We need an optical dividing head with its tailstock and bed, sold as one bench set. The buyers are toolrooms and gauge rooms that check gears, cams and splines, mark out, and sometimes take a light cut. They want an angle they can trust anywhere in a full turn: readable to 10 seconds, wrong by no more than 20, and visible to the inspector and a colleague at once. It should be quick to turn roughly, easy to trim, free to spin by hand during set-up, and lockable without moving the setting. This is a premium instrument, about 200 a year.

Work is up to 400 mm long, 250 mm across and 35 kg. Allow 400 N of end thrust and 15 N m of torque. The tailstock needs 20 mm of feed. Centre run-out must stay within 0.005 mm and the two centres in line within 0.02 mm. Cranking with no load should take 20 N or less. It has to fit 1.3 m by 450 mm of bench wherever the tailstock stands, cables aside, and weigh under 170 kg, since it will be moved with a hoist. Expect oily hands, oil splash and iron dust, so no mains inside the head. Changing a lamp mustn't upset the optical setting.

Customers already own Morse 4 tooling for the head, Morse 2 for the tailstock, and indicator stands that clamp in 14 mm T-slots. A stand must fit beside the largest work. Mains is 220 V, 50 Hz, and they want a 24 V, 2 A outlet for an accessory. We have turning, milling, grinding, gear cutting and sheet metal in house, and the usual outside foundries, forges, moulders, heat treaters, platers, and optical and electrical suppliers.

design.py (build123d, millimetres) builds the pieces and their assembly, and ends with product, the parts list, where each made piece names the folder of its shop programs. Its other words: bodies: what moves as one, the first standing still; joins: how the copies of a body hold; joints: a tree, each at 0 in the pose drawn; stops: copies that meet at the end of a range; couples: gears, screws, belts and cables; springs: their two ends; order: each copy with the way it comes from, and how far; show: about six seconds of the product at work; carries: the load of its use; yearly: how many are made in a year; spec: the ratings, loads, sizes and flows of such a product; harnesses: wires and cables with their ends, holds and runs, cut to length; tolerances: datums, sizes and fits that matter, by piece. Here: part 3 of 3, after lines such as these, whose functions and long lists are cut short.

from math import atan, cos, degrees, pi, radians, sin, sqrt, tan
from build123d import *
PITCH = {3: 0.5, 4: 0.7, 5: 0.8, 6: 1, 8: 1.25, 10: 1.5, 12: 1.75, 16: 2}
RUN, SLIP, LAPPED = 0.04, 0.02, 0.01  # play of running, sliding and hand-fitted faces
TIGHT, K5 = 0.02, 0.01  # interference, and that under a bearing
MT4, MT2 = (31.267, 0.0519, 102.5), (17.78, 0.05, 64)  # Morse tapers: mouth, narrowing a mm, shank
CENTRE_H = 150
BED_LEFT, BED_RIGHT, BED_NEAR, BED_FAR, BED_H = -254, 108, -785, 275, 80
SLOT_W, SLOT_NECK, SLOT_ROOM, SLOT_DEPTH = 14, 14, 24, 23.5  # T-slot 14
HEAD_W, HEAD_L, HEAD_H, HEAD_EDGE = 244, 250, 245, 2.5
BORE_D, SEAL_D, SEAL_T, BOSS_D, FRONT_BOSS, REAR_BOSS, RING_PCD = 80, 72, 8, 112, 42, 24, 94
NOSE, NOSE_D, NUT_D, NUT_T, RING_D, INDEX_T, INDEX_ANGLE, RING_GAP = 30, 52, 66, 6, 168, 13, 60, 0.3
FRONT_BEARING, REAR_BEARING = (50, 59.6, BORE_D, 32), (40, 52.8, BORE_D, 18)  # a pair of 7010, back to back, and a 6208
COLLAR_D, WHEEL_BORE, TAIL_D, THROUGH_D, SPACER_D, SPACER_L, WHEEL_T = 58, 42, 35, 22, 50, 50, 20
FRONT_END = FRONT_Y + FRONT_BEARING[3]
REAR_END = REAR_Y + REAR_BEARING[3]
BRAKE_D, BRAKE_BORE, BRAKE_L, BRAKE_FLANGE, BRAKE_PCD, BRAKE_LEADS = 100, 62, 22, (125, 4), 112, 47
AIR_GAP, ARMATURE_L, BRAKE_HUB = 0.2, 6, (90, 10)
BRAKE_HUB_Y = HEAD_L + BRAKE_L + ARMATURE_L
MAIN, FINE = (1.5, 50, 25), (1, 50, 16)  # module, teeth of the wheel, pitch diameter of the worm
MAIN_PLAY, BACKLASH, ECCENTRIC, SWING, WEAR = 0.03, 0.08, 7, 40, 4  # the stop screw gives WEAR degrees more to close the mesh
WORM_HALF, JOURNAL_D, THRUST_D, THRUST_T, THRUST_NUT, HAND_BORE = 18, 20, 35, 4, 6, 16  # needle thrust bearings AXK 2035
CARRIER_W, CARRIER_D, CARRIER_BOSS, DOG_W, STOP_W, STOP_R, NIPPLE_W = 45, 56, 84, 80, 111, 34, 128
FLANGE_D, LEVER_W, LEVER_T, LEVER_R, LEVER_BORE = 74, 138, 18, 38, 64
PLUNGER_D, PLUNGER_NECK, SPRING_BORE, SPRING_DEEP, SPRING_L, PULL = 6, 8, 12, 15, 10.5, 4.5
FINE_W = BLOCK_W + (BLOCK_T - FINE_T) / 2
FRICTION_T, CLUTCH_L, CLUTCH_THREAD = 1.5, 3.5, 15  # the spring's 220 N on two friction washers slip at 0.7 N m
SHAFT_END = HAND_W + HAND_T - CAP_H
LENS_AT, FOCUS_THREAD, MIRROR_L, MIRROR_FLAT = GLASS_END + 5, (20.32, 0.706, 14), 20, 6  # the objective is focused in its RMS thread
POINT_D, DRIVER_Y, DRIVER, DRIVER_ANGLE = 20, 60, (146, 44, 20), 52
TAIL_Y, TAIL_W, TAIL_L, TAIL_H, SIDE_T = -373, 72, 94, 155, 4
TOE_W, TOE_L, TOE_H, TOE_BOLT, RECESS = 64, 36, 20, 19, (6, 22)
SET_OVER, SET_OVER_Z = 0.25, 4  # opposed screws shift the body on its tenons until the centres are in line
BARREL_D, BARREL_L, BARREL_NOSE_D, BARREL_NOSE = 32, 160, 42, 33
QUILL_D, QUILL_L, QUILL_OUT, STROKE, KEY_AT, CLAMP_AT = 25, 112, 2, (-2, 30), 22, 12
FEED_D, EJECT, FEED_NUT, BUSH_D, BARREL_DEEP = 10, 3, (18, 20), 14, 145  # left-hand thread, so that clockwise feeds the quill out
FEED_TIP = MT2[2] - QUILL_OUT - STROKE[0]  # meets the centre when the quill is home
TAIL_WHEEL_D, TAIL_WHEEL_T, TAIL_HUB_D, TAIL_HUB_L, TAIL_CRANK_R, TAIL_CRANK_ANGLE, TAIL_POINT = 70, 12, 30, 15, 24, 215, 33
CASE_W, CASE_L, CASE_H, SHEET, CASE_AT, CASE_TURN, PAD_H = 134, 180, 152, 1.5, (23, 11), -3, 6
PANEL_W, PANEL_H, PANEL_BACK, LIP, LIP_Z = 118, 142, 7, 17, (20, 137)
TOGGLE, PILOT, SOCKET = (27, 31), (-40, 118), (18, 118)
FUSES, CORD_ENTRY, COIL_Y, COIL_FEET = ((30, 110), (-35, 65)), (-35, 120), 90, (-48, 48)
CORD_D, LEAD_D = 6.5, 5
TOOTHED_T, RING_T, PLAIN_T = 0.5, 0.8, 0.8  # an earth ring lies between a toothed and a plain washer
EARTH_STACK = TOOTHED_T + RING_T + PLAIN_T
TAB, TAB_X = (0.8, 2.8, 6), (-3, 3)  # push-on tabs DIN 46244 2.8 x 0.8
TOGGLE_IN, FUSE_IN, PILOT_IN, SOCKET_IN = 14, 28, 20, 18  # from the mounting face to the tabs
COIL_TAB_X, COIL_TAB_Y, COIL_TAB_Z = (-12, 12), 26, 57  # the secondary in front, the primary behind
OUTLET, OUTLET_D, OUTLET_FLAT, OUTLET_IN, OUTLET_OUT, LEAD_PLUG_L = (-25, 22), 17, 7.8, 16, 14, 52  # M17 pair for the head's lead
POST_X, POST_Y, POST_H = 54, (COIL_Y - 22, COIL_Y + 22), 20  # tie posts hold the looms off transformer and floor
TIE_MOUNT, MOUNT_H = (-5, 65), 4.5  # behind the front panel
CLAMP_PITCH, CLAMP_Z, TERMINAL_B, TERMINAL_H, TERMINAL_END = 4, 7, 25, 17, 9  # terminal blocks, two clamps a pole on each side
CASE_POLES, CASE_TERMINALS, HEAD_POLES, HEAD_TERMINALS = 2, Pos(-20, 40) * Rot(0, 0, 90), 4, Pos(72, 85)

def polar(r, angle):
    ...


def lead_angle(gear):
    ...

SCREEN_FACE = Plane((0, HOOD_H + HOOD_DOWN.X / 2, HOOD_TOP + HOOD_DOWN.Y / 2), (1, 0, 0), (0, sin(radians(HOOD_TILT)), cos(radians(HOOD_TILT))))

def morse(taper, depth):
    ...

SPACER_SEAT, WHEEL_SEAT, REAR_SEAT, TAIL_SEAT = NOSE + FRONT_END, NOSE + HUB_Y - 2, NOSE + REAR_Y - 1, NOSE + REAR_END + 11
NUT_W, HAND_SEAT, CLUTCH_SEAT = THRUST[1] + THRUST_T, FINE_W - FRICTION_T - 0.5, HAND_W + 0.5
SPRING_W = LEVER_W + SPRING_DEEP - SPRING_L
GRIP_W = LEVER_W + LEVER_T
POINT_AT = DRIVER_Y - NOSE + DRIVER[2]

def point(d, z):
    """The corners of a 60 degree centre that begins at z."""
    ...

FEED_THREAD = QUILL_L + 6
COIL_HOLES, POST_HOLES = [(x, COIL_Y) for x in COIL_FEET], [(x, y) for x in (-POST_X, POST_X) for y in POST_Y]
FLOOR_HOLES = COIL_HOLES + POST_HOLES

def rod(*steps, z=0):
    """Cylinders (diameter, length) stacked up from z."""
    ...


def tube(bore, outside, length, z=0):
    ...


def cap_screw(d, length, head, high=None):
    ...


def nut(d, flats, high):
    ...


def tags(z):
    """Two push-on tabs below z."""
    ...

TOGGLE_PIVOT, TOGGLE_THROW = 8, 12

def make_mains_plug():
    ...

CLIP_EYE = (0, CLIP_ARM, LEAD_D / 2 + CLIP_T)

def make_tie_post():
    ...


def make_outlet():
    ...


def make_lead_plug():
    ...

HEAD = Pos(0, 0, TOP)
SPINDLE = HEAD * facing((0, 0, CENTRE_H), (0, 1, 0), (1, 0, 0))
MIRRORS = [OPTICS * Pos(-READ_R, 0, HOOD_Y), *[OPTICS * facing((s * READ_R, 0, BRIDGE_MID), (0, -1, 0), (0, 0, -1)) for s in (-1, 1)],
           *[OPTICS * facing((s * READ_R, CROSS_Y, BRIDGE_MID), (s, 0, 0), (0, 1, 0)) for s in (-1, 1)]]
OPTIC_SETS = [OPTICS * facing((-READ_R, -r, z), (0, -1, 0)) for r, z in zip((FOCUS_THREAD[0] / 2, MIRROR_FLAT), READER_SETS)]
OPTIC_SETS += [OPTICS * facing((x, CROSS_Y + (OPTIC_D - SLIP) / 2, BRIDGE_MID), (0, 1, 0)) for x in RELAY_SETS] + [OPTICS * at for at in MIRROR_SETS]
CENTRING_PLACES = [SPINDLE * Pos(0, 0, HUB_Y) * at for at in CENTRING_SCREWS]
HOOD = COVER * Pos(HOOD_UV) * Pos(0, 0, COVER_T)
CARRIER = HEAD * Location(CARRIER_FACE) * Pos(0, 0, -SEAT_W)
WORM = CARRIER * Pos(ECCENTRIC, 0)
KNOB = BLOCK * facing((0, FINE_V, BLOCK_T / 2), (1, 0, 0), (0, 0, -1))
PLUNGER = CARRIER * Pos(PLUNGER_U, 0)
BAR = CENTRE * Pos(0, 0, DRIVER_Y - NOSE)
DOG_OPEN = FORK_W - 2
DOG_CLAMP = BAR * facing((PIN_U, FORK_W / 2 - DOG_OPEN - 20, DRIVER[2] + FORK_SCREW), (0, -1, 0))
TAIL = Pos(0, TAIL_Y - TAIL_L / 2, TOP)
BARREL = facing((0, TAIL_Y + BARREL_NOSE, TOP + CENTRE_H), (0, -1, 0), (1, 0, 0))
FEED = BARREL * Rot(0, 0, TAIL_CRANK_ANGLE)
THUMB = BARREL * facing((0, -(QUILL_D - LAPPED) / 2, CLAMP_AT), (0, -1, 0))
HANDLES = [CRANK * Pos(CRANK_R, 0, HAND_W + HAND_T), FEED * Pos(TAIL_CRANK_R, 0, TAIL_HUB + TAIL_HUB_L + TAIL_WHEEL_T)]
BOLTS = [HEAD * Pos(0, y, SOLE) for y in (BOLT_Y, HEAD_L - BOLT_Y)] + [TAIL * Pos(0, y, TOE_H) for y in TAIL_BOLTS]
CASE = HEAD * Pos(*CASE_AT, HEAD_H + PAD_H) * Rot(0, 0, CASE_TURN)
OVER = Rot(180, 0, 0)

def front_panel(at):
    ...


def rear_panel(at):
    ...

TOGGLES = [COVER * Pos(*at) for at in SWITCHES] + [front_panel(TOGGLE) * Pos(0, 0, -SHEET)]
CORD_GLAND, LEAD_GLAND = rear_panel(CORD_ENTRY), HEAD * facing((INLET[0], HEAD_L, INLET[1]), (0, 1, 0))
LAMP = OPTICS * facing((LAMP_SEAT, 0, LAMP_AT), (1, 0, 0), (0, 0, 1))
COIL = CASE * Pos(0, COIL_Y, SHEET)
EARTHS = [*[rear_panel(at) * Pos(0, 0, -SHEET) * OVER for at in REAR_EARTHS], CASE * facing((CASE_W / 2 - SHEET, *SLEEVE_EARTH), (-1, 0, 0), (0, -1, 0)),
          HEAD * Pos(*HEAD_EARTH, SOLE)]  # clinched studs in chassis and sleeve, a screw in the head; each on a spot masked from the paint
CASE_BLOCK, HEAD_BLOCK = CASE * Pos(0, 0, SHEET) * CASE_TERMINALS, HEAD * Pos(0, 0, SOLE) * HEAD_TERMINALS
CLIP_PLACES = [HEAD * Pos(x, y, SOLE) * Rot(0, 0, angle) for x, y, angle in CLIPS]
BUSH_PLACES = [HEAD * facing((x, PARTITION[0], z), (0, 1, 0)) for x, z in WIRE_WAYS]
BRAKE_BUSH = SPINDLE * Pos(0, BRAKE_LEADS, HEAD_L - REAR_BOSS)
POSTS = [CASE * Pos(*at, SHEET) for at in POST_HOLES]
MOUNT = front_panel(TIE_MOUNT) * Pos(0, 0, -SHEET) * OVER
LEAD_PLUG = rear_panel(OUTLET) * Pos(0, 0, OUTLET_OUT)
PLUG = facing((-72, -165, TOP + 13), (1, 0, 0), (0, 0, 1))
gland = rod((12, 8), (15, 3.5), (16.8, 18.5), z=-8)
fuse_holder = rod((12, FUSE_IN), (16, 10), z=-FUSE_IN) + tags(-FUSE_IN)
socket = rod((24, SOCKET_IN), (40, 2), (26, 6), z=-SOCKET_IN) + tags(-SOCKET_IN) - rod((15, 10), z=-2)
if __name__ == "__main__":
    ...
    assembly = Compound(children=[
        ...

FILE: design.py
        *[at * tube(4.3, 8, TOOTHED_T) for at in EARTHS],  # Toothed washer
        *[at * Pos(0, 0, TOOTHED_T + RING_T) * tube(4.3, 9, PLAIN_T) for at in EARTHS],  # Earth washer
        *[at * Pos(0, 0, EARTH_STACK) * nut(4, 7, 3.2) for at in EARTHS[:4]],  # Earth nut
        EARTHS[4] * Pos(0, 0, EARTH_STACK) * cap_screw(4, 10, 8, 3.1),  # Earth screw-1
        *[CASE * Pos(*at) * OVER * cap_screw(4, 10, 8, 3.1) for at in FLOOR_HOLES],  # Floor screw
        *[CASE * Pos(*at, SHEET + 1.5) * nut(4, 7, 3.2) for at in COIL_HOLES],  # Floor nut
        *[at * make_tie_post() for at in POSTS],  # Tie post
        front_panel(PILOT) * (rod((12, PILOT_IN), (14, 1.5), (9, 4), z=-PILOT_IN) + tags(-PILOT_IN)),  # Pilot lamp-1
        rear_panel(FUSES[0]) * fuse_holder,  # Fuse holder-1
        rear_panel(FUSES[1]) * fuse_holder,  # Secondary fuse-1
        *[at * Pos(0, 0, -SHEET - 5) * tube(12, 17, 5) for at in (front_panel(PILOT), *map(rear_panel, FUSES))],  # Panel nut
        front_panel(SOCKET) * socket,  # Socket-1
        front_panel(SOCKET) * Pos(0, 0, -SHEET - 4) * nut(24, 28, 4),  # Socket nut-1
        CORD_GLAND * (gland - rod((7, 30), z=-8)),  # Gland-1
        LEAD_GLAND * (gland - rod((7, 16), (LEAD_D, 14), z=-8)),  # Lead gland-1
        CORD_GLAND * Pos(0, 0, -SHEET - 6) * nut(12, 18, 6),  # Gland nut-1
        rear_panel(OUTLET) * make_outlet(),  # Outlet-1
        rear_panel(OUTLET) * Pos(0, 0, -SHEET - 3) * nut(OUTLET_D, 20, 3),  # Outlet nut-1
        LEAD_PLUG * make_lead_plug(),  # Lead plug-1
        PLUG * make_mains_plug(),  # Mains plug-1
    ])


# ---------------------------------------------------------------- product
def spot(place, *at):
    return [round(v, 3) for v in (place * Pos(*at)).position]


def way(place, *along):
    return [round(v, 5) for v in (Rot(*place.orientation) * Pos(*(along or (0, 0, 1)))).position]


def copies(name, *numbers):
    return [f"{name}-{k}" for k in numbers]


def one(*names):
    return [f"{name}-1" for name in names]


def put(names, side, travel, **more):
    return {"put": [names] if isinstance(names, str) else names, "from": side, "travel": travel, **more}


def dropped_in(names, *moves):
    """Into the open chassis from above, then by these moves, listed from the part's place outward."""
    return {"put": names, "path": [way(CASE, *move) for move in (*moves, (0, 0, CASE_H))]}


def from_right(name, *moves):
    """Into the head through its right side, then by these moves, listed from the part's place outward."""
    return {"put": [name], "path": [*map(list, moves), [HEAD_W, 0, 0]]}


def group(name, first, *steps):
    return {"group": name, "steps": [{"put": [first] if isinstance(first, str) else first}, *steps]}


def thread(male, d, z0, z1, pitch=None, at=(0, 0)):
    return {"male": male, "d": d, "pitch": pitch or PITCH[d], "from": [*at, z0], "to": [*at, z1]}


def joint(name, kind, on, place, **more):
    return {"name": name, "type": kind, "on": on, "moves": name, "at": spot(place, 0, 0, 0), "axis": way(place), **more}


def wire_end(copy, by, place, out, pins, **more):
    """Single wire ends at these named places of a part."""
    middle = sum(map(Vector, pins.values()), Vector()) / len(pins)
    return {"on": copy, "by": by, "at": spot(place, *middle), "out": way(place, *out), "row": way(place, 1, 0, 0),
            "pins": {str(pin): spot(place, *at) for pin, at in pins.items()}, **more}


def push_on(copy, place, z, across=TAB_X, y=0, **more):
    """Fully insulated receptacles on the tabs that stand at z."""
    side = 1 if z > 0 else -1
    return wire_end(copy, "spade 2.8", place, (0, 0, side), {k: (x, y, z + side * TAB[2]) for k, x in enumerate(across, 1)}, row=way(place, 0, 1, 0), **more)


def clamps(copy, place, poles, side, *numbers, **more):
    """Ferrules on one side of a terminal block; clamps 1 and 2 are its first pole, 3 and 4 its second."""
    return wire_end(copy, "ferrule", place, (0, side, 0), {k: ((k - poles - 0.5) * CLAMP_PITCH, side * TERMINAL_B / 2, CLAMP_Z) for k in numbers}, **more)


def ring(copy, place, side=1, **more):
    """An earth ring on its toothed washer."""
    return {"on": copy, "by": "ring M4", "at": spot(place, 0, 0, TOOTHED_T), "out": way(place, side, 0, 0), "row": way(place), **more}


def held(by, place, at, along=(0, 0, 1), **more):
    return {"by": by, "at": spot(place, *at), "along": way(place, *along), **more}


def tied(copy, place, high):
    """A cable tie on a mount, round a bundle whose middle lies so high."""
    return {"tie": copy, "at": spot(place, 0, 0, high), "along": way(place, 0, 1, 0)}


def run(place, *via, **more):
    """Ends, holds and free lengths in turn, with the points between them taken from that place."""
    return {"via": [spot(place, *v) if isinstance(v, tuple) else v for v in via], **more}


UP, DOWN, LEFT, RIGHT, FRONT, BACK = [0, 0, 1], [0, 0, -1], [-1, 0, 0], [1, 0, 0], [0, -1, 0], [0, 1, 0]
PAINT, CASE_PAINT, PANEL_PAINT, OLIVE = "#aab6c2 paint", "#7d817f paint", "#c3d2e4 paint", "#8d948c paint"
IRON, STEEL, C45, CASED, TOOL = "cast iron", "free-cutting steel 11SMnPb30", "steel C45", "case-hardening steel 16MnCr5", "tool steel O1"
ALU, ALU_SHEET, BRONZE = "aluminium 6061-T6", "aluminium 5052-H32", "bronze CuSn12"
MADE = {
    "Bed": (IRON, "cast iron"), "Housing": (IRON, PAINT), "Side cover": (ALU_SHEET, PAINT), "Rating plate": (ALU_SHEET, "aluminium"),
    "Hood": (ALU, PAINT), "Reader": (ALU, "black anodised aluminium"), "Spindle": (CASED, "steel"), "Index ring": (C45, "chrome"),
    "Degree ring": (C45, "chrome"), "Ring nut": (STEEL, "steel"), "Rear cap": (ALU, PAINT), "Circle hub": (C45, "steel"),
    "Spacer": (C45, "steel"), "Worm wheel": ("bronze CuAl10", "bronze"), "Worm shaft": ("alloy steel 42CrMo4", "steel"), "Carrier": (IRON, PAINT),
    "Lever": (ALU, PAINT), "Plunger": (C45, "steel"), "Plunger spring": ("spring steel", "steel"), "Grip": (STEEL, "chrome"),
    "Feed block": (IRON, PAINT), "Fine worm": (C45, "steel"), "Fine wheel": (BRONZE, "bronze"), "Handwheel": (ALU, "aluminium"),
    "Wheel cap": (ALU, "aluminium"), "Handle": ("acetal (POM)", "black plastic"), "Head centre": (TOOL, "steel"),
    "Driver bar": (C45, "chrome"), "Drive pin": (STEEL, "steel"), "Tail body": (IRON, OLIVE), "Side plate": ("mild steel S235", OLIVE),
    "Barrel": (C45, "steel"), "Quill": (CASED, "steel"), "Feed nut": (BRONZE, "bronze"), "Feed screw": (C45, "steel"),
    "Tail wheel": (ALU, "aluminium"), "Tail centre": (TOOL, "blackened steel"), "Chassis": ("steel DC01", PANEL_PAINT), "Sleeve": ("steel DC01", CASE_PAINT),
    "Bridge": (ALU, "black anodised aluminium"), "Lamp bar": (ALU, "black anodised aluminium"), "Front spacer": (C45, "steel"),
    "Service cover": (ALU_SHEET, PAINT), "Gasket": ("cork", "cork")}

THREADS = {
    "Spindle": [thread(True, NOSE_D, 0, NUT_T + 2, 1.5), thread(True, REAR_BEARING[0], TAIL_SEAT, NOSE + REAR_END, 1.5)],
    "Worm shaft": [thread(True, JOURNAL_D, HAND_SEAT, NUT_W, 1), thread(True, CLUTCH_THREAD, SHAFT_END, CLUTCH_SEAT + 2, 1)],
    "Drive pin": [thread(True, 8, -DRIVER[2] - 11, -DRIVER[2] + 3)],
    "Ring nut": [thread(False, NOSE_D, 0, NUT_T, 1.5)], "Plunger": [thread(True, 6, GRIP_W + 10, GRIP_W)], "Grip": [thread(False, 6, 0, 12)],
    "Feed screw": [thread(True, FEED_D, FEED_TIP, FEED_THREAD) | {"left": True}], "Feed nut": [thread(False, FEED_D, 0, FEED_NUT[1]) | {"left": True}]}
STANDARD = {
    "Foot nut": "ISO4035 M16", "Bolt washer": "ISO7089 M12", "Bolt nut": "ISO4032 M12", "Tenon screw": "ISO4762 M5x12",
    "Ring screw": "ISO4762 M5x20", "Cap screw": "ISO4762 M5x12", "Magnet screw": "ISO4762 M5x12", "Centring screw": "ISO4026 M5x20",
    "Bridge screw": "ISO4762 M5x45", "Reader screw": "ISO4762 M4x25", "Lamp bar screw": "ISO4762 M4x16", "Service screw": "ISO7045 M4x12",
    "Drawbar": "ISO4762 M16x240", "Drawbar washer": "ISO7089 M16", "Hood screw": "ISO7045 M4x20", "Lever screw": "ISO4762 M6x25",
    "Block screw": "ISO10642 M4x16", "Grease plug": "ISO4026 M6x6", "Dog screw": "ISO4017 M6x20", "Set-over screw": "ISO4026 M4x25",
    "Wheel screw": "ISO10642 M6x16", "Driver screw": "ISO4017 M8x16", "Pin washer": "ISO7089 M8", "Pin nut": "ISO4032 M8",
    "Barrel screw": "ISO4026 M5x16", "Standoff": "STANDOFF M3x8", "Sleeve screw": "ISO7045 M3x6",
    "Rubber foot": "FOOT 12x6", "Floor screw": "ISO7045 M4x10", "Floor nut": "ISO4032 M4", "Gland": "GLAND M12", "Gland nut": "ISO4035 M12x1.5",
    "Earth stud": "STUD M4x10", "Earth screw": "ISO7045 M4x10", "Earth nut": "ISO4032 M4", "Clip screw": "ISO7045 M4x10",
    "Terminal stud": "STUD M4x25", "Terminal nut": "ISO4032 M4", "Terminal screw": "ISO4762 M4x25", "Earth washer": "ISO7089 M4"}
BRAKE = "flange-mounted electromagnetic brake with rectifier, diaphragm armature and hub, 24 V 20 W 30 Nm"
FRONT_PAIR = "matched pair of sealed angular contact ball bearings 7010 DB, class P2, 600 N preload"
REAR_SINGLE = "sealed ball bearing 6208-2RZ, class P4"
UNITS = {  # name: what is bought, material, finish, threads
    "Levelling foot": ("levelling foot M16x44, base 50", "steel", "zinc steel", thread(True, 16, 11, 50)),
    "T-bolt": ("T-slot bolt DIN 787 M12x14x50", "steel", "blackened steel", thread(True, 12, 15, 50)),
    "Tenon": ("slot tenon DIN 6322 14x12x22, hardened and ground", "steel", "steel"),
    "Screw plug": ("slotted screw plug M12", "steel", PAINT, thread(True, 12, 0, -9)),
    "Lock nut": ("bearing lock nut KM8, thread lock", "steel", "steel", thread(False, 40, 0, 9, 1.5)),
    **{f"Front bearing {ring}": (FRONT_PAIR, "steel", "steel") for ring in ("inner", "outer")},
    **{f"Rear bearing {ring}": (REAR_SINGLE, "steel", "steel") for ring in ("inner", "outer")},
    "Nose seal": ("shaft seal DIN 3760 58x72x8", "rubber NBR", "black rubber"), "Partition seal": ("shaft seal DIN 3760 50x72x8", "rubber NBR", "black rubber"),
    "Wire bush": ("rubber cable bush 5x10x10", "rubber NBR", "black rubber"), "Brake bush": ("rubber cable bush 5x7x10", "rubber NBR", "black rubber"),
    "Port cap": ("blind grommet 56, for sheet of 3", "rubber NBR", "black rubber"),
    "Brake magnet": (BRAKE, "steel", "zinc steel"), "Brake armature": (BRAKE, "steel", "steel"),
    "Brake hub": (BRAKE, "steel", "steel", {"male": False, "d": 6, "pitch": 1, **{
        end: [-d / 2, 0, BRAKE_HUB[1] / 2] for end, d in (("from", BRAKE_HUB[0]), ("to", TAIL_D))}}),
    "Glass circle": ("graduated glass circle 144x62x6, lines every 10 minutes", "glass", "clear"),
    "Wheel key": ("parallel key DIN 6885 A 12x8x18", "steel", "steel"), "Handwheel key": ("parallel key DIN 6885 A 5x5x10", "steel", "steel"),
    "Brake key": ("low parallel key DIN 6885-3 A 10x6x20", "steel", "steel"),
    "Lamp": ("lamp 24 V 3 W in screw holder M12x1, tabs 2.8", "glass", "clear", thread(True, 12, 0, -8, 1)),
    "Condenser": ("condenser lens 14 with green filter", "glass", "clear"), "Relay lens": ("achromat f 100 in cell 14x18", "glass", "clear"),
    "Objective": ("objective lens f 3, back focus 5, RMS thread", "brass", "blackened steel",
                  thread(True, FOCUS_THREAD[0], 6, 6 + FOCUS_THREAD[2], FOCUS_THREAD[1])),
    "Mirror": ("rod mirror 14, 45 degrees", "glass", "chrome"),
    "Screen": ("ground glass screen with transversal scale, 10 minutes by 5 seconds", "glass", "#86c95a plastic"),
    "Cover screw": ("slotted countersunk screw ISO 2009 M4x12", "steel", "zinc steel", thread(True, 4, -2.2, -12)),
    "Plate screw": ("slotted countersunk screw ISO 2009 M4x12", "steel", OLIVE, thread(True, 4, -2.2, -12)),
    "Toggle switch": ("toggle switch 250 V 2 A, tabs 2.8", "steel", "nickel", thread(True, 12, 0, 11, 1)),
    "Toggle lever": ("toggle switch 250 V 2 A, tabs 2.8", "steel", "nickel"),
    "Switch nut": ("ring nut M12x1", "brass", "nickel", thread(False, 12, 0, 5, 1)), "Panel nut": ("ring nut M12x1", "brass", "nickel", thread(False, 12, 0, 5, 1)),
    "Carrier screw": ("cone point set screw ISO 4027 M8x20, thread lock", "steel", "blackened steel", thread(True, 8, 0, -17)),
    "Stop screw": ("self-locking set screw ISO 4026 M8x25, nylon patch", "steel", "blackened steel", thread(True, 8, 0, -25)),
    "Grease nipple": ("grease nipple DIN 71412 A M6", "steel", "zinc steel", thread(True, 6, 0, -5.5)),
    "Thrust bearing": ("needle thrust bearing AXK 2035 with two washers AS 2035", "steel", "steel"),
    "Thrust nut": ("bearing lock nut KM4, thread lock", "steel", "steel", thread(False, JOURNAL_D, 0, THRUST_NUT, 1)),
    "Clutch nut": ("bearing lock nut KM2, thread lock", "steel", "steel", thread(False, CLUTCH_THREAD, 0, 5, 1)),
    "Wave washer": ("multi-turn wave spring 17x23, free 7, 220 N at 3.5 mm", "spring steel", "steel"),
    "Quill key": ("dog point set screw ISO 4028 M6x10, thread lock", "steel", "steel", thread(True, 6, 0, -7)),
    "End washer": ("large washer ISO 7094 M6", "steel", "zinc steel"), "Friction washer": ("fibre friction washer 16x28x1.5", "vulcanised fibre", "brown plastic"),
    "Handle screw": ("shoulder screw ISO 7379 8x35 M6, thread lock", "steel", "steel", thread(True, 6, 0, -11)),
    "End screw": ("button head screw ISO 7380 M6x10, thread lock", "steel", "zinc steel", thread(True, 6, 0, -10)),
    "Hub screw": ("set screw ISO 4026 M6x20, thread lock", "steel", "blackened steel", thread(True, 6, 0, -20)),
    "Optic screw": ("nylon-tipped set screw M4x10", "steel", "blackened steel", thread(True, 4, 0, -10)),
    "Preload washer": ("wave washer for bearing preload 71x79, 200 N at 2 mm", "spring steel", "steel"),
    "Wheel pin": ("spring pin ISO 8752 3x28", "spring steel", "steel"), "Stop pin": ("spring pin ISO 8752 5x20", "spring steel", "steel"),
    "Bush": ("flanged bronze bush 10x14x16, flange 18x2", "bronze", "bronze"),
    "Thumb screw": ("knurled thumb screw DIN 464 M6x16, brass tip", "steel", "blackened steel", thread(True, 6, 2, 16)),
    "Transformer": ("safety transformer 220 V / 24 V 80 VA, tabs 2.8", "steel", "blackened steel"),
    "Toothed washer": ("toothed lock washer DIN 6798 A4.3", "spring steel", "zinc steel"),
    "Pilot lamp": ("pilot lamp 24 V 0.5 W, tabs 2.8", "PC", "#1f9a96 plastic", thread(True, 12, 0, -12, 1)),
    "Fuse holder": ("fuse holder with fuse T 0.5 A 250 V, tabs 2.8", "bakelite", "black plastic", thread(True, 12, 0, -12, 1)),
    "Secondary fuse": ("fuse holder with fuse T 3.15 A, tabs 2.8", "bakelite", "black plastic", thread(True, 12, 0, -12, 1)),
    **{f"{name} terminal block": (f"terminal block, {poles} poles of four push-in clamps, 0.5 to 1.5 mm2, 10 A", "PA6 V0", "grey plastic")
       for name, poles in (("Supply", CASE_POLES), ("Head", HEAD_POLES))},
    "Cable clip": ("nylon P-clip 5, for M4", "PA6", "black plastic"), "Tie mount": ("self-adhesive cable tie mount 19x19", "PA6", "white plastic"),
    "Tie post": ("stand-off cable tie mount, 20 high, brass insert M4", "PA6 V0", "white plastic", thread(False, 4, 0, 12)),
    "Lead gland": ("cable gland M12x1.5, for cables of 3 to 6", "brass", "nickel", thread(True, 12, 0, -8, 1.5)),
    "Outlet": ("panel socket M17, 3 + PE female contacts with solder cups, for 24 V", "brass", "nickel",
               thread(True, OUTLET_D, 0, -10, 1), thread(True, OUTLET_D, 2.5, OUTLET_OUT, 1)),
    "Outlet nut": ("panel nut M17x1", "brass", "nickel", thread(False, OUTLET_D, 0, 3, 1)),
    "Lead plug": ("cable plug M17 with cable grip, 3 + PE male contacts with solder cups, for 24 V", "brass", "nickel", thread(False, OUTLET_D, -10, 0, 1)),
    "Socket": ("round panel socket 24 V 2 A, tabs 2.8", "brass", "nickel", thread(True, 24, 0, -12, 1)),
    "Socket nut": ("panel nut M24x1", "brass", "nickel", thread(False, 24, 0, 4, 1)),
    "Mains plug": ("earthed mains plug 250 V 10 A, moulded on its cord", "PVC", "black plastic")}

pieces = {name: {"folder": name.lower().replace(" ", "_"), "material": material, "finish": finish} for name, (material, finish) in MADE.items()}
pieces |= {name: {"bought": what} for name, what in STANDARD.items()}
pieces |= {name: {"bought": what, "material": material, "finish": finish, "threads": threads} for name, (what, material, finish, *threads) in UNITS.items()}
for name, threads in THREADS.items():
    pieces[name]["threads"] = threads

SWITCH_NAMES = ("brake switch", "lamp switch", "mains switch")
TOOTH_LEAD = pi * FINE[0] * FINE[1] / tan(radians(lead_angle(FINE)))
HEAD_TIP = -NOSE - point(POINT_D - SLIP, POINT_AT)[2][1]
TAIL_TIP = TAIL_Y + BARREL_NOSE + QUILL_OUT + point(morse(MT2, -5) + TIGHT, TAIL_POINT - 15)[2][1]
TAIL_RANGE = [BED_NEAR - TAIL_Y - TOE_L - 5, round(HEAD_TIP - TAIL_TIP, 2)]  # from off the bed's end until the centres meet
FEED_RANGE = [360 * s / PITCH[FEED_D] for s in STROKE]

# ---------------------------------------------------------------- wiring
# Mains stays in the supply, on its right; 24 V runs on its left, and the white lead takes that and earth to the head
MAINS_A, LAMP_A, BRAKE_A, PILOT_A, SOCKET_A = 0.4, 0.13, 0.85, 0.02, 2
HEAD_A = LAMP_A + BRAKE_A
LOW_A = HEAD_A + PILOT_A + SOCKET_A
THIN, THICK = "0.5 mm2", "0.75 mm2"
EARTH_WIRE = f"{THICK} green-yellow"
JACKET = 16  # the cores part this far beyond a gland or bush
THREADED = {"fitted_in_place": True}  # crimped once the cable has passed its gland or bush
IN_CASE = ("Supply terminal block-1", CASE_BLOCK, CASE_POLES)  # poles: 24 V, 0 V
IN_HEAD = ("Head terminal block-1", HEAD_BLOCK, HEAD_POLES)  # poles: 24 V, 0 V, brake, lamp
CLIP_HOLDS = [held(f"Cable clip-{k}", at, CLIP_EYE, (1, 0, 0)) for k, at in enumerate(CLIP_PLACES, 1)]
BLUE_CORD = [(-45, 240, 365), (-60, 110, 305), (-60, 70, 320), (-55, -10, 305), (40, -115, 315), (85, -155, 255), (10, -115, 260),
             (-110, -80, 220), (-150, -70, 85), (-65, -110, 45), (-20, -205, 100), (60, -175, 175), (30, -160, 285), (-45, -155, 325),
             (-70, -55, 370), (-75, -35, 325), (-135, -40, 260), (-150, -50, 195), (-145, -90, 95), (-135, -135, 50)]
WHITE_LEAD = [(5, 265, 210), (-5, 270, 215), (-120, 295, 245), (-155, 335, 215), (-100, 330, 230), (-70, 300, 160), (-35, 295, 95), (45, 295, 30),
              (160, 260, -50), (110, 55, -80), (135, -10, -50), (145, -35, -90), (155, 35, -100), (145, 255, -55), (90, 315, 35), (65, 305, 70)]

MAINS_CORD = {  # its earth core has the most slack, so that it parts last
    "name": "Mains cord", "after": "Toothed washer-1",
    "ends": {"plug": {"on": "Mains plug-1", "by": "mould", "at": spot(PLUG, 0, 0, 0), "out": LEFT},
             "strip": held("strip", CORD_GLAND, (0, 0, -8 - JACKET), (0, 0, -1)),
             "fuse": push_on("Fuse holder-1", rear_panel(FUSES[0]), -FUSE_IN, TAB_X[:1], **THREADED),
             "primary": push_on("Transformer-1", COIL, COIL_TAB_Z, COIL_TAB_X[:1], COIL_TAB_Y, **THREADED),
             "earth": ring("Earth stud-1", EARTHS[0], -1, **THREADED)},
    "holds": {"gland": held("Gland-1", CORD_GLAND, (0, 0, 14))},
    "runs": [run(HEAD, "gland", 1890, *BLUE_CORD, "plug"), ["gland", 22 + JACKET, "strip"],
             run(CASE, "strip", 95, (-25, 128, 118), (10, 110, 112), "fuse", cover="brown sleeve"),
             run(CASE, "strip", 70, (-22, 122, 105), "primary", cover="blue sleeve"),
             run(CASE, "strip", 120, (-42, 124, 115), (-44, 126, 96), (-30, 158, 95), "earth")],
    "cables": [{"kind": "3x0.75 blue mains cable", "d": CORD_D, "from": "plug", "to": "strip",
                "cores": [["L", "L", "L", "brown", MAINS_A], ["N", "N", "N", "blue", MAINS_A], ["PE", "PE", "PE", "green-yellow"]]}],
    "wires": [["L", "strip.L", "fuse.1", f"{THICK} brown", MAINS_A], ["N", "strip.N", "primary.1", f"{THICK} blue", MAINS_A], ["PE", "strip.PE", "earth.1", EARTH_WIRE]]}
MAINS_LOOM = {
    "name": "Mains loom", "after": "Toothed washer-1",
    "ends": {"fuse": push_on("Fuse holder-1", rear_panel(FUSES[0]), -FUSE_IN, TAB_X[1:]), "switch": push_on("Toggle switch-3", TOGGLES[2], -TOGGLE_IN),
             "primary": push_on("Transformer-1", COIL, COIL_TAB_Z, COIL_TAB_X[1:], COIL_TAB_Y)},
    "holds": {"front tie": tied("Tie post-3", POSTS[2], POST_H + 2.7), "rear tie": tied("Tie post-4", POSTS[3], POST_H + 2.7)},
    "runs": [run(CASE, "fuse", 120, (40, 116, 98), (50, 130, 62), (53, 134, 36), "rear tie", cover="brown sleeve"),
             run(CASE, "primary", 115, (22, 122, 88), (40, 136, 58), (47, 134, 34), "rear tie", cover="brown sleeve"),
             run(CASE, "rear tie", 44, "front tie", 45, (42, 55, 27), "switch", cover="brown sleeve")],
    "wires": [["L fused", "fuse.1", "switch.1", f"{THICK} brown", MAINS_A], ["L switched", "switch.2", "primary.1", f"{THICK} brown", MAINS_A]]}
SLEEVE_BOND = {  # long enough to lift the sleeve right off
    "name": "Sleeve earth", "after": "Toothed washer-1",
    "ends": {"chassis": ring("Earth stud-2", EARTHS[1]), "sleeve": ring("Earth stud-4", EARTHS[3], after="Toothed washer-4")},
    "runs": [run(CASE, "chassis", 215, (22, 155, 130), (-5, 115, 132), (-12, 80, 132), (15, 62, 132), (50, 62, 124), "sleeve")],
    "wires": [["PE", "chassis.1", "sleeve.1", EARTH_WIRE]]}
LOW_LOOM = {  # contact 4 of the outlet is its leading earth
    "name": "24 V loom", "after": "Toothed washer-1",
    "ends": {"secondary": push_on("Transformer-1", COIL, COIL_TAB_Z, COIL_TAB_X[:1], -COIL_TAB_Y),
             "return": push_on("Transformer-1", COIL, COIL_TAB_Z, COIL_TAB_X[1:], -COIL_TAB_Y),
             "fuse": push_on("Secondary fuse-1", rear_panel(FUSES[1]), -FUSE_IN),
             "left": clamps(*IN_CASE, 1, 1, 2, 3, 4), "earth": ring("Earth stud-3", EARTHS[2]),
             "outlet": wire_end("Outlet-1", "solder", rear_panel(OUTLET), (0, 0, -1), {pin: polar(4, a) - (0, 0, OUTLET_IN) for pin, a in ((1, 135), (2, 225), (4, 315))})},
    "holds": {"front tie": tied("Tie post-1", POSTS[0], POST_H + 3.1), "rear tie": tied("Tie post-2", POSTS[1], POST_H + 3.1)},
    "runs": [["left", 42, "front tie"], run(CASE, "front tie", 44, "rear tie", cover="sleeve"), ["rear tie", 60, "outlet"],
             run(CASE, "secondary", 110, (-24, 60, 86), (-46, 50, 60), (-54, 50, 36), "front tie"),
             run(CASE, "return", 135, (2, 56, 86), (-30, 40, 56), (-50, 36, 24), "left"),
             run(CASE, "fuse", 75, (-46, 116, 58), (-55, 130, 40), "rear tie"), run(CASE, "outlet", 95, (-8, 142, 30), (20, 155, 55), "earth")],
    "wires": [["24V unfused", "secondary.1", "fuse.1", f"{THICK} orange", LOW_A], ["24V", "fuse.2", "left.1", f"{THICK} red", LOW_A],
              ["0V", "return.1", "left.4", f"{THICK} black", LOW_A], ["24V", "left.2", "outlet.1", f"{THICK} red", HEAD_A],
              ["0V", "left.3", "outlet.2", f"{THICK} black", HEAD_A], ["PE", "earth.1", "outlet.4", EARTH_WIRE]]}
PANEL_LOOM = {
    "name": "Panel loom", "after": "Toothed washer-1",
    "ends": {"block": clamps(*IN_CASE, -1, 1, 2, 3, 4), "pilot": push_on("Pilot lamp-1", front_panel(PILOT), -PILOT_IN),
             "socket": push_on("Socket-1", front_panel(SOCKET), -SOCKET_IN)},
    "holds": {"tie": tied("Tie mount-1", MOUNT, MOUNT_H + 2.5)},
    "runs": [run(CASE, "block", 75, (8, 33, 24), "tie", 95, (-22, 34, 88), (-38, 58, 104), "pilot"), run(CASE, "tie", 90, (6, 34, 88), (16, 56, 104), "socket")],
    "wires": [["24V", "block.1", "pilot.1", f"{THIN} red", PILOT_A], ["0V", "block.3", "pilot.2", f"{THIN} black", PILOT_A],
              ["24V", "block.2", "socket.1", f"{THICK} red", SOCKET_A], ["0V", "block.4", "socket.2", f"{THICK} black", SOCKET_A]]}
HEAD_LEAD = {  # oil-resistant; it keeps its jacket through the worm's room and the partition
    "name": "Head lead", "after": "Toothed washer-5",
    "ends": {"plug": {"on": "Outlet-1", "drawn": "Lead plug-1", "by": "M17 4", "at": spot(LEAD_PLUG, 0, 0, LEAD_PLUG_L), "out": way(LEAD_PLUG), "after": "Lead plug-1"},
             "strip": held("strip", BUSH_PLACES[0], (0, 0, -JACKET), (0, 0, -1)),
             "block": clamps(*IN_HEAD, 1, 2, 3, **THREADED), "earth": ring("Earth screw-1", EARTHS[4], **THREADED)},
    "holds": {"gland": held("Lead gland-1", LEAD_GLAND, (0, 0, 14)), "bush": held("Wire bush-1", BUSH_PLACES[0], (0, 0, 4))},
    "runs": [run(HEAD, "plug", 1430, *WHITE_LEAD, "gland"), ["gland", 124, "bush", 4 + JACKET, "strip", 50, "block"],
             run(HEAD, "strip", 70, (50, 106, 48), (44, 108, 26), "earth")],
    "cables": [{"kind": "3x0.5 white cable", "d": LEAD_D, "from": "plug", "to": "strip",
                "cores": [["24V", "1", "1", "brown", HEAD_A], ["0V", "2", "2", "blue", HEAD_A], ["PE", "4", "PE", "green-yellow"]]}],
    "wires": [["24V", "strip.1", "block.2", f"{THIN} brown", HEAD_A], ["0V", "strip.2", "block.3", f"{THIN} blue", HEAD_A], ["PE", "strip.PE", "earth.1", f"{THIN} green-yellow"]]}
SWITCH_LOOM = {  # its two loops let the side cover stand off for plugging
    "name": "Switch loom", "after": "Cable clip-2",
    "ends": {"block": clamps(*IN_HEAD, -1, 1, 2, 5, 7), "brake switch": push_on("Toggle switch-1", TOGGLES[0], -TOGGLE_IN),
             "lamp switch": push_on("Toggle switch-2", TOGGLES[1], -TOGGLE_IN)},
    "holds": {"right clip": CLIP_HOLDS[0], "left clip": CLIP_HOLDS[1]},
    "runs": [run(HEAD, "block", 50, "right clip", 85, "left clip", cover="sleeve"),
             run(HEAD, "left clip", 145, (-86, 54, 32), (-86, 48, 60), (-68, 38, 78), (-68, 38, 98), "brake switch", cover="sleeve"),
             run(HEAD, "left clip", 100, (-80, 48, 30), (-72, 38, 48), (-58, 31, 42), (-66, 31, 31), "lamp switch", cover="sleeve")],
    "wires": [["24V", "block.1", "brake switch.1", f"{THIN} red", BRAKE_A], ["Brake", "brake switch.2", "block.5", f"{THIN} violet", BRAKE_A],
              ["24V", "block.2", "lamp switch.1", f"{THIN} red", LAMP_A], ["Lamp", "lamp switch.2", "block.7", f"{THIN} white", LAMP_A]]}
LAMP_LEAD = {  # its flags pull off through the front port
    "name": "Lamp lead", "after": "Lamp bar screw-1",
    "ends": {"block": clamps(*IN_HEAD, -1, 4, 8), "lamp": wire_end("Lamp-1", "flag 2.8", LAMP, (0, -1, 0), {k: (x, 0, 14) for k, x in enumerate(TAB_X, 1)})},
    "runs": [run(HEAD, "block", 140, (88, 52, 36), (100, 72, 52), (95, 96, 76), "lamp", cover="sleeve")],
    "wires": [["Lamp", "block.8", "lamp.1", f"{THIN} silicone white", LAMP_A], ["0V", "block.4", "lamp.2", f"{THIN} silicone black", LAMP_A]]}
BRAKE_LEAD = {  # the magnet's own cable, clipped away from the worm
    "name": "Brake lead", "after": "Cable clip-3",
    "ends": {"magnet": {"on": "Brake magnet-1", "by": "lead", "at": spot(SPINDLE, 0, BRAKE_LEADS, HEAD_L), "out": FRONT},
             "strip": held("strip", BUSH_PLACES[1], (0, 0, -JACKET), (0, 0, -1)), "block": clamps(*IN_HEAD, 1, 4, 5, **THREADED)},
    "holds": {"boss": held("Brake bush-1", BRAKE_BUSH, (0, 0, 4)), "clip": CLIP_HOLDS[2], "bush": held("Wire bush-2", BUSH_PLACES[1], (0, 0, 4))},
    "runs": [run(HEAD, "magnet", 20, "boss", 140, (16, 205, 96), (40, 210, 72), (53, 212, 42), "clip", 68, "bush", 4 + JACKET, "strip", 36, "block")],
    "cables": [{"kind": "2x0.5 cable", "d": LEAD_D, "from": "magnet", "to": "strip", "cores": [["Brake", "1", "1", "brown", BRAKE_A], ["0V", "2", "2", "blue", BRAKE_A]]}],
    "wires": [["Brake", "strip.1", "block.5", f"{THIN} brown", BRAKE_A], ["0V", "strip.2", "block.4", f"{THIN} blue", BRAKE_A]]}

product = {
    "name": "Optical dividing head with tailstock",
    "yearly": 200,
    "pieces": pieces,
    "bodies": {
        "frame": ["Bed-1"],
        "spindle": one("Spindle", "Front bearing inner", "Rear bearing inner", "Lock nut", "Degree ring", "Ring nut", "Front spacer", "Circle hub", "Glass circle",
                       "Wheel key", "Worm wheel", "Head centre", "Driver bar", "Driver screw", "Drive pin", "Pin washer", "Pin nut",
                       "Brake hub", "Brake key", "Hub screw", "Drawbar", "Drawbar washer") + copies("Centring screw", 1, 2, 3, 4) + copies("Spacer", 1, 2),
        "armature": ["Brake armature-1"],
        "dog clamp": ["Dog screw-1"],
        "release": one("Carrier", "Stop pin", "Grease nipple", "Lever", "Lever screw", "Plunger spring", "Feed block", "Grease plug") + copies("Block screw", 1, 2, 3),
        "plunger": one("Plunger", "Grip"),
        "crank": one("Worm shaft", "Thrust nut", "Handwheel key", "Handwheel", "Wave washer", "Clutch nut", "Wheel cap", "Wheel screw", "Handle screw")
        + copies("Thrust bearing", 1, 2) + copies("Friction washer", 1, 2),
        "handle": ["Handle-1"],
        "fine wheel": ["Fine wheel-1"],
        "fine knob": one("Fine worm", "End washer", "End screw"),
        "tailstock": one("Tail body", "Barrel", "Bush", "Quill key") + copies("Side plate", 1, 2) + copies("Plate screw", *range(1, 9))
        + copies("Barrel screw", 1, 2) + copies("Set-over screw", 1, 2, 3, 4) + [c for name in ("T-bolt", "Bolt washer", "Tenon", "Tenon screw") for c in copies(name, 3, 4)],
        "rear nut": ["Bolt nut-3"],
        "front nut": ["Bolt nut-4"],
        "feed": one("Feed screw", "Tail wheel", "Wheel pin") + ["Handle screw-2"],
        "tail handle": ["Handle-2"],
        "quill": one("Quill", "Feed nut", "Tail centre"),
        "quill clamp": ["Thumb screw-1"],
        "plug": ["Mains plug-1"],
        **{name: [f"Toggle lever-{k}"] for k, name in enumerate(SWITCH_NAMES, 1)}},
    "joins": [
        ["Front bearing inner-1", "Spindle-1", "press"], ["Rear bearing inner-1", "Spindle-1", "press"],
        ["Glass circle-1", "Circle hub-1", "glue"], *[[c, "Bridge-1", "glue"] for c in copies("Mirror", 2, 3)],
        ["Nose seal-1", "Index ring-1", "press"], *[[c, "Housing-1", "press"] for c in one("Partition seal", "Brake bush") + copies("Wire bush", 1, 2)],
        *[[c, "Service cover-1", "snap"] for c in copies("Port cap", 1, 2)],
        ["Head centre-1", "Spindle-1", "press"], ["Tail centre-1", "Quill-1", "press"],  # self-holding tapers that are taken out in use
        ["Feed nut-1", "Quill-1", "press"], ["Bush-1", "Barrel-1", "press"],
        ["Wheel pin-1", "Tail wheel-1", "press"], ["Wheel pin-1", "Feed screw-1", "press"], ["Stop pin-1", "Carrier-1", "press"], ["Lever-1", "Carrier-1", "clamp"],
        ["Condenser-1", "Lamp bar-1", "glue"], ["Screen-1", "Hood-1", "glue"], ["Rating plate-1", "Side cover-1", "glue"],
        *[[c, "Chassis-1", "press"] for c in copies("Standoff", *range(1, 9)) + copies("Earth stud", 1, 2, 3) + copies("Terminal stud", 1, 2)],
        ["Earth stud-4", "Sleeve-1", "press"], ["Tie mount-1", "Chassis-1", "glue"],
        *[join for c in copies("Rubber foot", 1, 2, 3, 4) for join in ([c, "Chassis-1", "glue"], [c, "Housing-1", "rests"])]],
    "joints": [
        joint("spindle", "hinge", "frame", SPINDLE),  # held by the worm and the drag of its seals, and by the brake when that is switched on
        joint("armature", "slide", "spindle", SPINDLE * Pos(0, 0, BRAKE_HUB_Y) * OVER, range=[0, AIR_GAP]),
        joint("dog clamp", "screw", "spindle", DOG_CLAMP, pitch=PITCH[6], range=[-DOG_OPEN * 360, 9 * 360], comes_out=True),
        joint("release", "hinge", "frame", CARRIER * Pos(0, 0, DOG_W) * OVER, range=[0, SWING], after={"plunger": PULL}, holds_by=["Plunger-1", "Side cover-1"]),
        joint("plunger", "slide", "release", PLUNGER * Pos(0, 0, SPRING_W), range=[0, PULL]),
        joint("crank", "hinge", "release", WORM * Pos(0, 0, LEVER_W), holds_by=["Friction washer-1", "Fine wheel-1"]),
        joint("handle", "hinge", "crank", HANDLES[0]),
        joint("fine knob", "hinge", "release", KNOB),
        joint("fine wheel", "hinge", "release", WORM * Pos(0, 0, FINE_W)),
        joint("tailstock", "slide", "frame", TAIL * Rot(-90, 0, 0), range=TAIL_RANGE, comes_out=True,
              after={"rear nut": 60, "front nut": 60}, holds_by=["T-bolt-3", "Bed-1"]),
        *[joint(name, "screw", "tailstock", at, pitch=PITCH[12], range=[0, 9 * 360], comes_out=True) for name, at in zip(("rear nut", "front nut"), BOLTS[2:])],
        joint("quill clamp", "screw", "tailstock", THUMB, pitch=PITCH[6], range=[0, 10 * 360], comes_out=True),
        joint("feed", "hinge", "tailstock", BARREL * Pos(0, 0, BARREL_L) * OVER, range=FEED_RANGE, after={"quill clamp": 180}),
        joint("tail handle", "hinge", "feed", HANDLES[1]),
        # The quill goes back a further 3 mm while it ejects the centre; the range ends where that begins
        joint("quill", "slide", "tailstock", BARREL * OVER, range=list(STROKE), holds_by=["Thumb screw-1", "Quill-1"]),
        joint("plug", "slide", "frame", PLUG * OVER, range=[0, 70], loose=True),
        *[joint(name, "hinge", "frame", at * Pos(0, 0, TOGGLE_PIVOT) * Rot(90, 0, 0), range=[0, 2 * TOGGLE_THROW], holds_by=[f"Toggle lever-{k}", f"Toggle switch-{k}"])
          for k, (name, at) in enumerate(zip(SWITCH_NAMES, TOGGLES), 1)]],
    "stops": [{"joint": "release", "at": a, "between": ["Stop pin-1", c]} for a, c in ((0, "Stop screw-1"), (SWING, "Housing-1"))]
    + [{"joint": "armature", "at": at, "between": ["Brake armature-1", c]} for at, c in ((0, "Brake hub-1"), (AIR_GAP, "Brake magnet-1"))]
    + [{"joint": "dog clamp", "at": -DOG_OPEN * 360, "between": ["Dog screw-1", "Drive pin-1"]}]
    + [{"joint": "plunger", "at": 0, "between": ["Grip-1", "Lever-1"]}, {"joint": "plunger", "at": PULL, "between": ["Plunger-1", "Lever-1"]}]
    + [{"joint": "quill", "at": STROKE[0], "between": ["Tail centre-1", "Feed screw-1"]}, {"joint": "quill", "at": STROKE[1], "between": ["Quill-1", "Quill key-1"]}]
    + [{"joint": "tailstock", "at": TAIL_RANGE[1], "between": ["Tail centre-1", "Head centre-1"]}],
    "couples": [
        # Only while the worm is in mesh; released, the spindle turns freely by hand
        {"follows": "spindle", "drive": "crank", "ratio": -1 / MAIN[1], "between": ["Worm wheel-1", "Worm shaft-1"]},
        {"follows": "fine wheel", "drive": "fine knob", "ratio": 1 / FINE[1], "between": ["Fine wheel-1", "Fine worm-1"]},
        {"follows": "quill", "drive": "feed", "ratio": PITCH[FEED_D] / 360, "left": True, "between": ["Feed nut-1", "Feed screw-1"]}],
    "springs": [{"copy": "Plunger spring-1", "from": ["plunger", spot(PLUNGER, 0, 0, SPRING_W)], "to": ["release", spot(PLUNGER, 0, 0, SPRING_W + SPRING_L)]}],
    "harnesses": [SWITCH_LOOM, HEAD_LEAD, LAMP_LEAD, BRAKE_LEAD, LOW_LOOM, PANEL_LOOM, MAINS_LOOM, MAINS_CORD, SLEEVE_BOND],
    "order": [
        {"put": copies("Levelling foot", 1, 2, 3)}, put(copies("Foot nut", 1, 2, 3), UP, 45), put("Bed-1", UP, 40),
        group("head", "Housing-1",
              put(copies("Tenon", 1, 2), DOWN, 15), put(copies("Tenon screw", 1, 2), DOWN, 25),
              put(copies("Screw plug", 1, 2), FRONT, 15), put("Lead gland-1", BACK, 15),
              *[from_right(c, (0, -15, 0)) for c in copies("Wire bush", 1, 2) + one("Brake bush", "Partition seal")],
              put("Hood-1", LEFT, 10), put(copies("Hood screw", 1, 2, 3), RIGHT, 260), put("Screen-1", way(HOOD * Location(SCREEN_FACE)), 12),
              # The housing is wired while it is empty; the switch wires come out through the wall and are plugged before the cover shuts
              *[from_right(c, (0, 0, 25)) for c in ["Head terminal block-1", *copies("Terminal screw", 1, 2), *copies("Cable clip", 1, 2),
                                                    *copies("Clip screw", 1, 2), "Toothed washer-5", "Earth washer-5", "Earth screw-1"]],
              group("cover", "Side cover-1", put("Rating plate-1", LEFT, 5), *[put([f"Toggle switch-{k}", f"Toggle lever-{k}"], RIGHT, 25) for k in (1, 2)],
                    put(copies("Switch nut", 1, 2), LEFT, 20)),
              put("@cover", LEFT, 75), put(copies("Cover screw", *range(1, 7)), LEFT, 20),
              group("reader", "Reader-1", put("Objective-1", FRONT, 45), put("Mirror-1", BACK, 35), put(copies("Optic screw", 1, 2), way(OPTIC_SETS[0]), 15)),
              group("bridge", "Bridge-1", *[put(f"Relay lens-{k}", way(MIRRORS[k + 2]), 70) for k in (1, 2)],
                    *[put(f"Mirror-{k + 1}", way(MIRRORS[k]), 55) for k in range(1, 5)], *[put(f"Optic screw-{k + 1}", way(OPTIC_SETS[k]), 15) for k in range(2, 6)],
                    put("@reader", BACK, 10), put(copies("Reader screw", 1, 2), FRONT, 35)),
              from_right("@bridge"), put(copies("Bridge screw", 1, 2, 3, 4), FRONT, 55), put("Spacer-1", BACK, 145),
              group("circle", "Circle hub-1", put("Glass circle-1", FRONT, 15)), from_right("@circle"),
              group("spindle", "Spindle-1", put(one("Front bearing inner", "Front bearing outer"), BACK, 290), put("Front spacer-1", BACK, 260)),
              put("@spindle", FRONT, 295), from_right("Wheel key-1", (-12, 0, 0), (0, 0, 30)),
              put("Worm wheel-1", BACK, 135), put("Spacer-2", BACK, 115), put(one("Rear bearing inner", "Rear bearing outer"), BACK, 65),
              group("index", "Index ring-1", put("Nose seal-1", BACK, 15)), put("@index", FRONT, 45), put(copies("Ring screw", 1, 2, 3, 4), FRONT, 45),
              *[from_right(f"Centring screw-{k}", [30 * v for v in way(at)], (0, 14, 0)) for k, at in enumerate(CENTRING_PLACES, 1)],
              group("lamp", "Lamp bar-1", put("Condenser-1", FRONT, 45), put("Lamp-1", way(LAMP), 40)),
              put("@lamp", way(LAMP), 90), put(copies("Lamp bar screw", 1, 2), way(LAMP), 70),
              # With the lamp lit and the screen in view, the lenses are focused and the circle is centred from the right, before the nut is tightened
              put("Lock nut-1", BACK, 45), put("Degree ring-1", FRONT, 20), put("Ring nut-1", FRONT, 10),
              put("Preload washer-1", BACK, 45), put("Brake key-1", LEFT, 15), put(one("Brake magnet", "Brake armature", "Brake hub"), BACK, 45),
              put(copies("Magnet screw", 1, 2, 3, 4), BACK, 55), put("Hub screw-1", RIGHT, 50), put("Rear cap-1", BACK, 45), put(copies("Cap screw", 1, 2, 3, 4), BACK, 55),
              *[from_right(c, (0, 0, 15)) for c in ("Cable clip-3", "Clip screw-3")],
              group("shaft", "Worm shaft-1", put("Thrust bearing-1", LEFT, 170)),
              group("worm", "Carrier-1", put("Stop pin-1", UP, 25), put("Grease nipple-1", BACK, 10), put("@shaft", RIGHT, 170),
                    put("Thrust bearing-2", LEFT, 45), put("Thrust nut-1", LEFT, 45)),
              put("@worm", LEFT, 200, turn={"at": spot(CARRIER, 0, 0, 0), "axis": RIGHT, "angle": SWING}), put("Carrier screw-1", BACK, 55), put("Stop screw-1", BACK, 75),
              put("Gasket-1", RIGHT, 10), group("service", "Service cover-1", put(copies("Port cap", 1, 2), RIGHT, 10)),
              put("@service", RIGHT, 10), put(copies("Service screw", *range(1, 9)), RIGHT, 20),

              group("lever", "Lever-1", put("Plunger spring-1", RIGHT, 20), put("Plunger-1", RIGHT, 35), put("Grip-1", LEFT, 15), put("Lever screw-1", UP, 40)),
              put("@lever", LEFT, 95),
              group("block", "Feed block-1", put("Fine worm-1", FRONT, 75), put("End washer-1", BACK, 5), put("End screw-1", BACK, 15), put("Grease plug-1", UP, 10)),
              put("@block", LEFT, 45), put(copies("Block screw", 1, 2, 3), LEFT, 50),
              put("Friction washer-1", LEFT, 35), put("Fine wheel-1", LEFT, 35, lead=round(TOOTH_LEAD), at=spot(WORM, 0, 0, FINE_W)), put("Friction washer-2", LEFT, 25),
              {"put": ["Handwheel key-1"], "path": [[0, -5, 0], [-25, 0, 0]]}, put("Handwheel-1", LEFT, 25), put("Wave washer-1", LEFT, 15), put("Clutch nut-1", LEFT, 15),
              put("Wheel cap-1", LEFT, 10), put("Wheel screw-1", LEFT, 20),
              put("Handle-1", LEFT, 5), put("Handle screw-1", LEFT, 55)),
        put("@head", UP, 20),
        *[step for k, side, travel in ((1, FRONT, 820), (2, BACK, 100)) for step in (
            group(f"bolt {k}", f"T-bolt-{k}", put(f"Bolt washer-{k}", UP, 25), put(f"Bolt nut-{k}", UP, 25)), put(f"@bolt {k}", side, travel))],
        group("driver", "Head centre-1", put("Driver bar-1", FRONT, 40), put("Driver screw-1", way(BAR, 0, -1, 0), 20), put("Drive pin-1", FRONT, 35),
              put("Pin washer-1", BACK, 15), put("Pin nut-1", BACK, 15), put("Dog screw-1", way(DOG_CLAMP), 15)),
        put("@driver", FRONT, 110), put("Drawbar washer-1", BACK, 10), put("Drawbar-1", BACK, 250),
        group("tailstock", "Tail body-1",
              put(copies("Tenon", 3, 4), DOWN, 15), put(copies("Tenon screw", 3, 4), DOWN, 25), put(copies("T-bolt", 3, 4), DOWN, 45),
              put(copies("Set-over screw", 1, 2), LEFT, 35), put(copies("Set-over screw", 3, 4), RIGHT, 35),
              put("Bolt washer-3", UP, 18), put("Bolt washer-4", UP, 18), put(copies("Bolt nut", 3, 4), UP, 15),
              group("barrel", "Barrel-1", put("Bush-1", BACK, 165), put("Feed screw-1", BACK, 185),
                    group("quill", "Quill-1", put("Feed nut-1", FRONT, 25)), put("@quill", BACK, 115), put("Quill key-1", RIGHT, 15), put("Thumb screw-1", DOWN, 15)),
              put("@barrel", BACK, 150), put(copies("Barrel screw", 1, 2), RIGHT, 25),
              put("Side plate-1", LEFT, 5), put(copies("Plate screw", 1, 2, 3, 4), LEFT, 15), put("Side plate-2", RIGHT, 5), put(copies("Plate screw", 5, 6, 7, 8), RIGHT, 15),
              put("Tail wheel-1", FRONT, 20), put("Wheel pin-1", way(FEED, 0, 1, 0), 32), put("Handle-2", FRONT, 5), put("Handle screw-2", FRONT, 55),
              put("Tail centre-1", BACK, 70)),
        put("@tailstock", FRONT, 460),
        group("supply", "Chassis-1",
              *[dropped_in(copies("Standoff", k, k + 1), (x, 0, 0), (0, y, 0)) for k, x, y in ((1, 12, 30), (3, 12, -30), (5, -12, 30), (7, -12, -30))],
              put(copies("Earth stud", 1, 2, 3), way(CASE, 0, 1, 0), 15), put(copies("Terminal stud", 1, 2), DOWN, 30),
              dropped_in(["Toggle switch-3", "Toggle lever-3"], (0, 40, 0)), dropped_in(["Tie mount-1"], (0, 30, 0)),
              dropped_in(["Supply terminal block-1"], (0, 0, 30), (0, 20, 0)), put(copies("Terminal nut", 1, 2), UP, 10),
              put(copies("Floor screw", *range(1, 7)), DOWN, 15), put(copies("Tie post", 1, 2, 3, 4), UP, 35),
              put("Transformer-1", UP, 150), put(copies("Floor nut", 1, 2), UP, 10),
              put(one("Pilot lamp", "Socket"), way(CASE, 0, -1, 0), 30), dropped_in(one("Panel nut", "Socket nut"), (0, 30, 0)),
              put("Switch nut-3", way(CASE, 0, -1, 0), 22), put(one("Fuse holder", "Secondary fuse", "Gland", "Outlet"), way(CASE, 0, 1, 0), 40),
              dropped_in(copies("Panel nut", 2, 3) + one("Gland nut", "Outlet nut"), (0, -34, 0)),
              *[dropped_in(copies(name, 1, 2, 3), (0, -LIP - 5, 0)) for name in ("Toothed washer", "Earth washer", "Earth nut")],
              group("sleeve", "Sleeve-1", put("Earth stud-4", way(CASE, 1, 0, 0), 15),
                    *[put(c, way(EARTHS[3]), 12) for c in ("Toothed washer-4", "Earth washer-4", "Earth nut-4")]), put("@sleeve", UP, 150),
              put(copies("Sleeve screw", 1, 2, 3, 4), way(CASE, -1, 0, 0), 10), put(copies("Sleeve screw", 5, 6, 7, 8), way(CASE, 1, 0, 0), 10),
              put(copies("Rubber foot", 1, 2, 3, 4), DOWN, 5)),
        put("@supply", UP, 20), put("Lead plug-1", way(LEAD_PLUG), 15), put("Mains plug-1", UP, 20)],
    "show": [
        {"move": {"rear nut": 60, "front nut": 60}, "seconds": 0.2}, {"move": {"tailstock": 100}, "seconds": 0.7},
        {"move": {"rear nut": 0, "front nut": 0, "quill clamp": 180}, "seconds": 0.2}, {"move": {"feed": 2880}, "seconds": 0.9},
        {"move": {"mains switch": 2 * TOGGLE_THROW, "lamp switch": 2 * TOGGLE_THROW}, "seconds": 0.2}, {"light": True, "seconds": 0.2},
        {"move": {"crank": 3600}, "seconds": 2.2, "steady": True}, {"move": {"fine knob": 360}, "seconds": 0.6},
        {"move": {"brake switch": 2 * TOGGLE_THROW, "armature": AIR_GAP}, "seconds": 0.2}, {"move": {"brake switch": 0, "armature": 0, "plunger": PULL}, "seconds": 0.3},
        {"move": {"release": SWING}, "seconds": 0.6}, {"move": {"plunger": 0}, "seconds": 0.2}],
    "tolerances": {
        "Housing": {"datums": [[50, HEAD_L / 2, 0], [SLOT_W / 2, HEAD_L / 2, 2]], "features": [{"at": [0, FRONT_END / 2, CENTRE_H], "d": BORE_D, "size": "H7", "position": 0.03}]},
        "Tail body": {"datums": [[25, 0, 0], [SLOT_W / 2 + SET_OVER, 0, 2]], "features": [{"at": [0, 0, CENTRE_H], "d": BARREL_D, "size": "H7", "position": 0.03}]},
        "together": [["Tail wheel", "Feed screw"]]},
    "carries": [{"on": ["Head centre-1", "Tail centre-1"], "newtons": 400}],
    "spec": {
        "mates": [["Spindle-1", "MT4 socket"], ["Head centre-1", "MT4 shank"], ["Quill-1", "MT2 socket"], ["Tail centre-1", "MT2 shank"], ["Bed-1", "T-slot 14"]],
        "work": [{"drive": "feed", "by": "hand", "out": "quill", "travel": STROKE[1] - STROKE[0], "newtons": 500},
                 {"drive": "crank", "by": "hand", "out": "spindle", "travel": 360 / MAIN[1], "newtons": 20000}],
        "loads": [{"joint": "spindle", "newton_metres": 20}, {"on": "Tail centre-1", "newtons": 500, "way": FRONT}],
        "size": [BED_FAR - BED_NEAR, None, None], "grams": 151000, "volts": 220, "watts": 80},
}
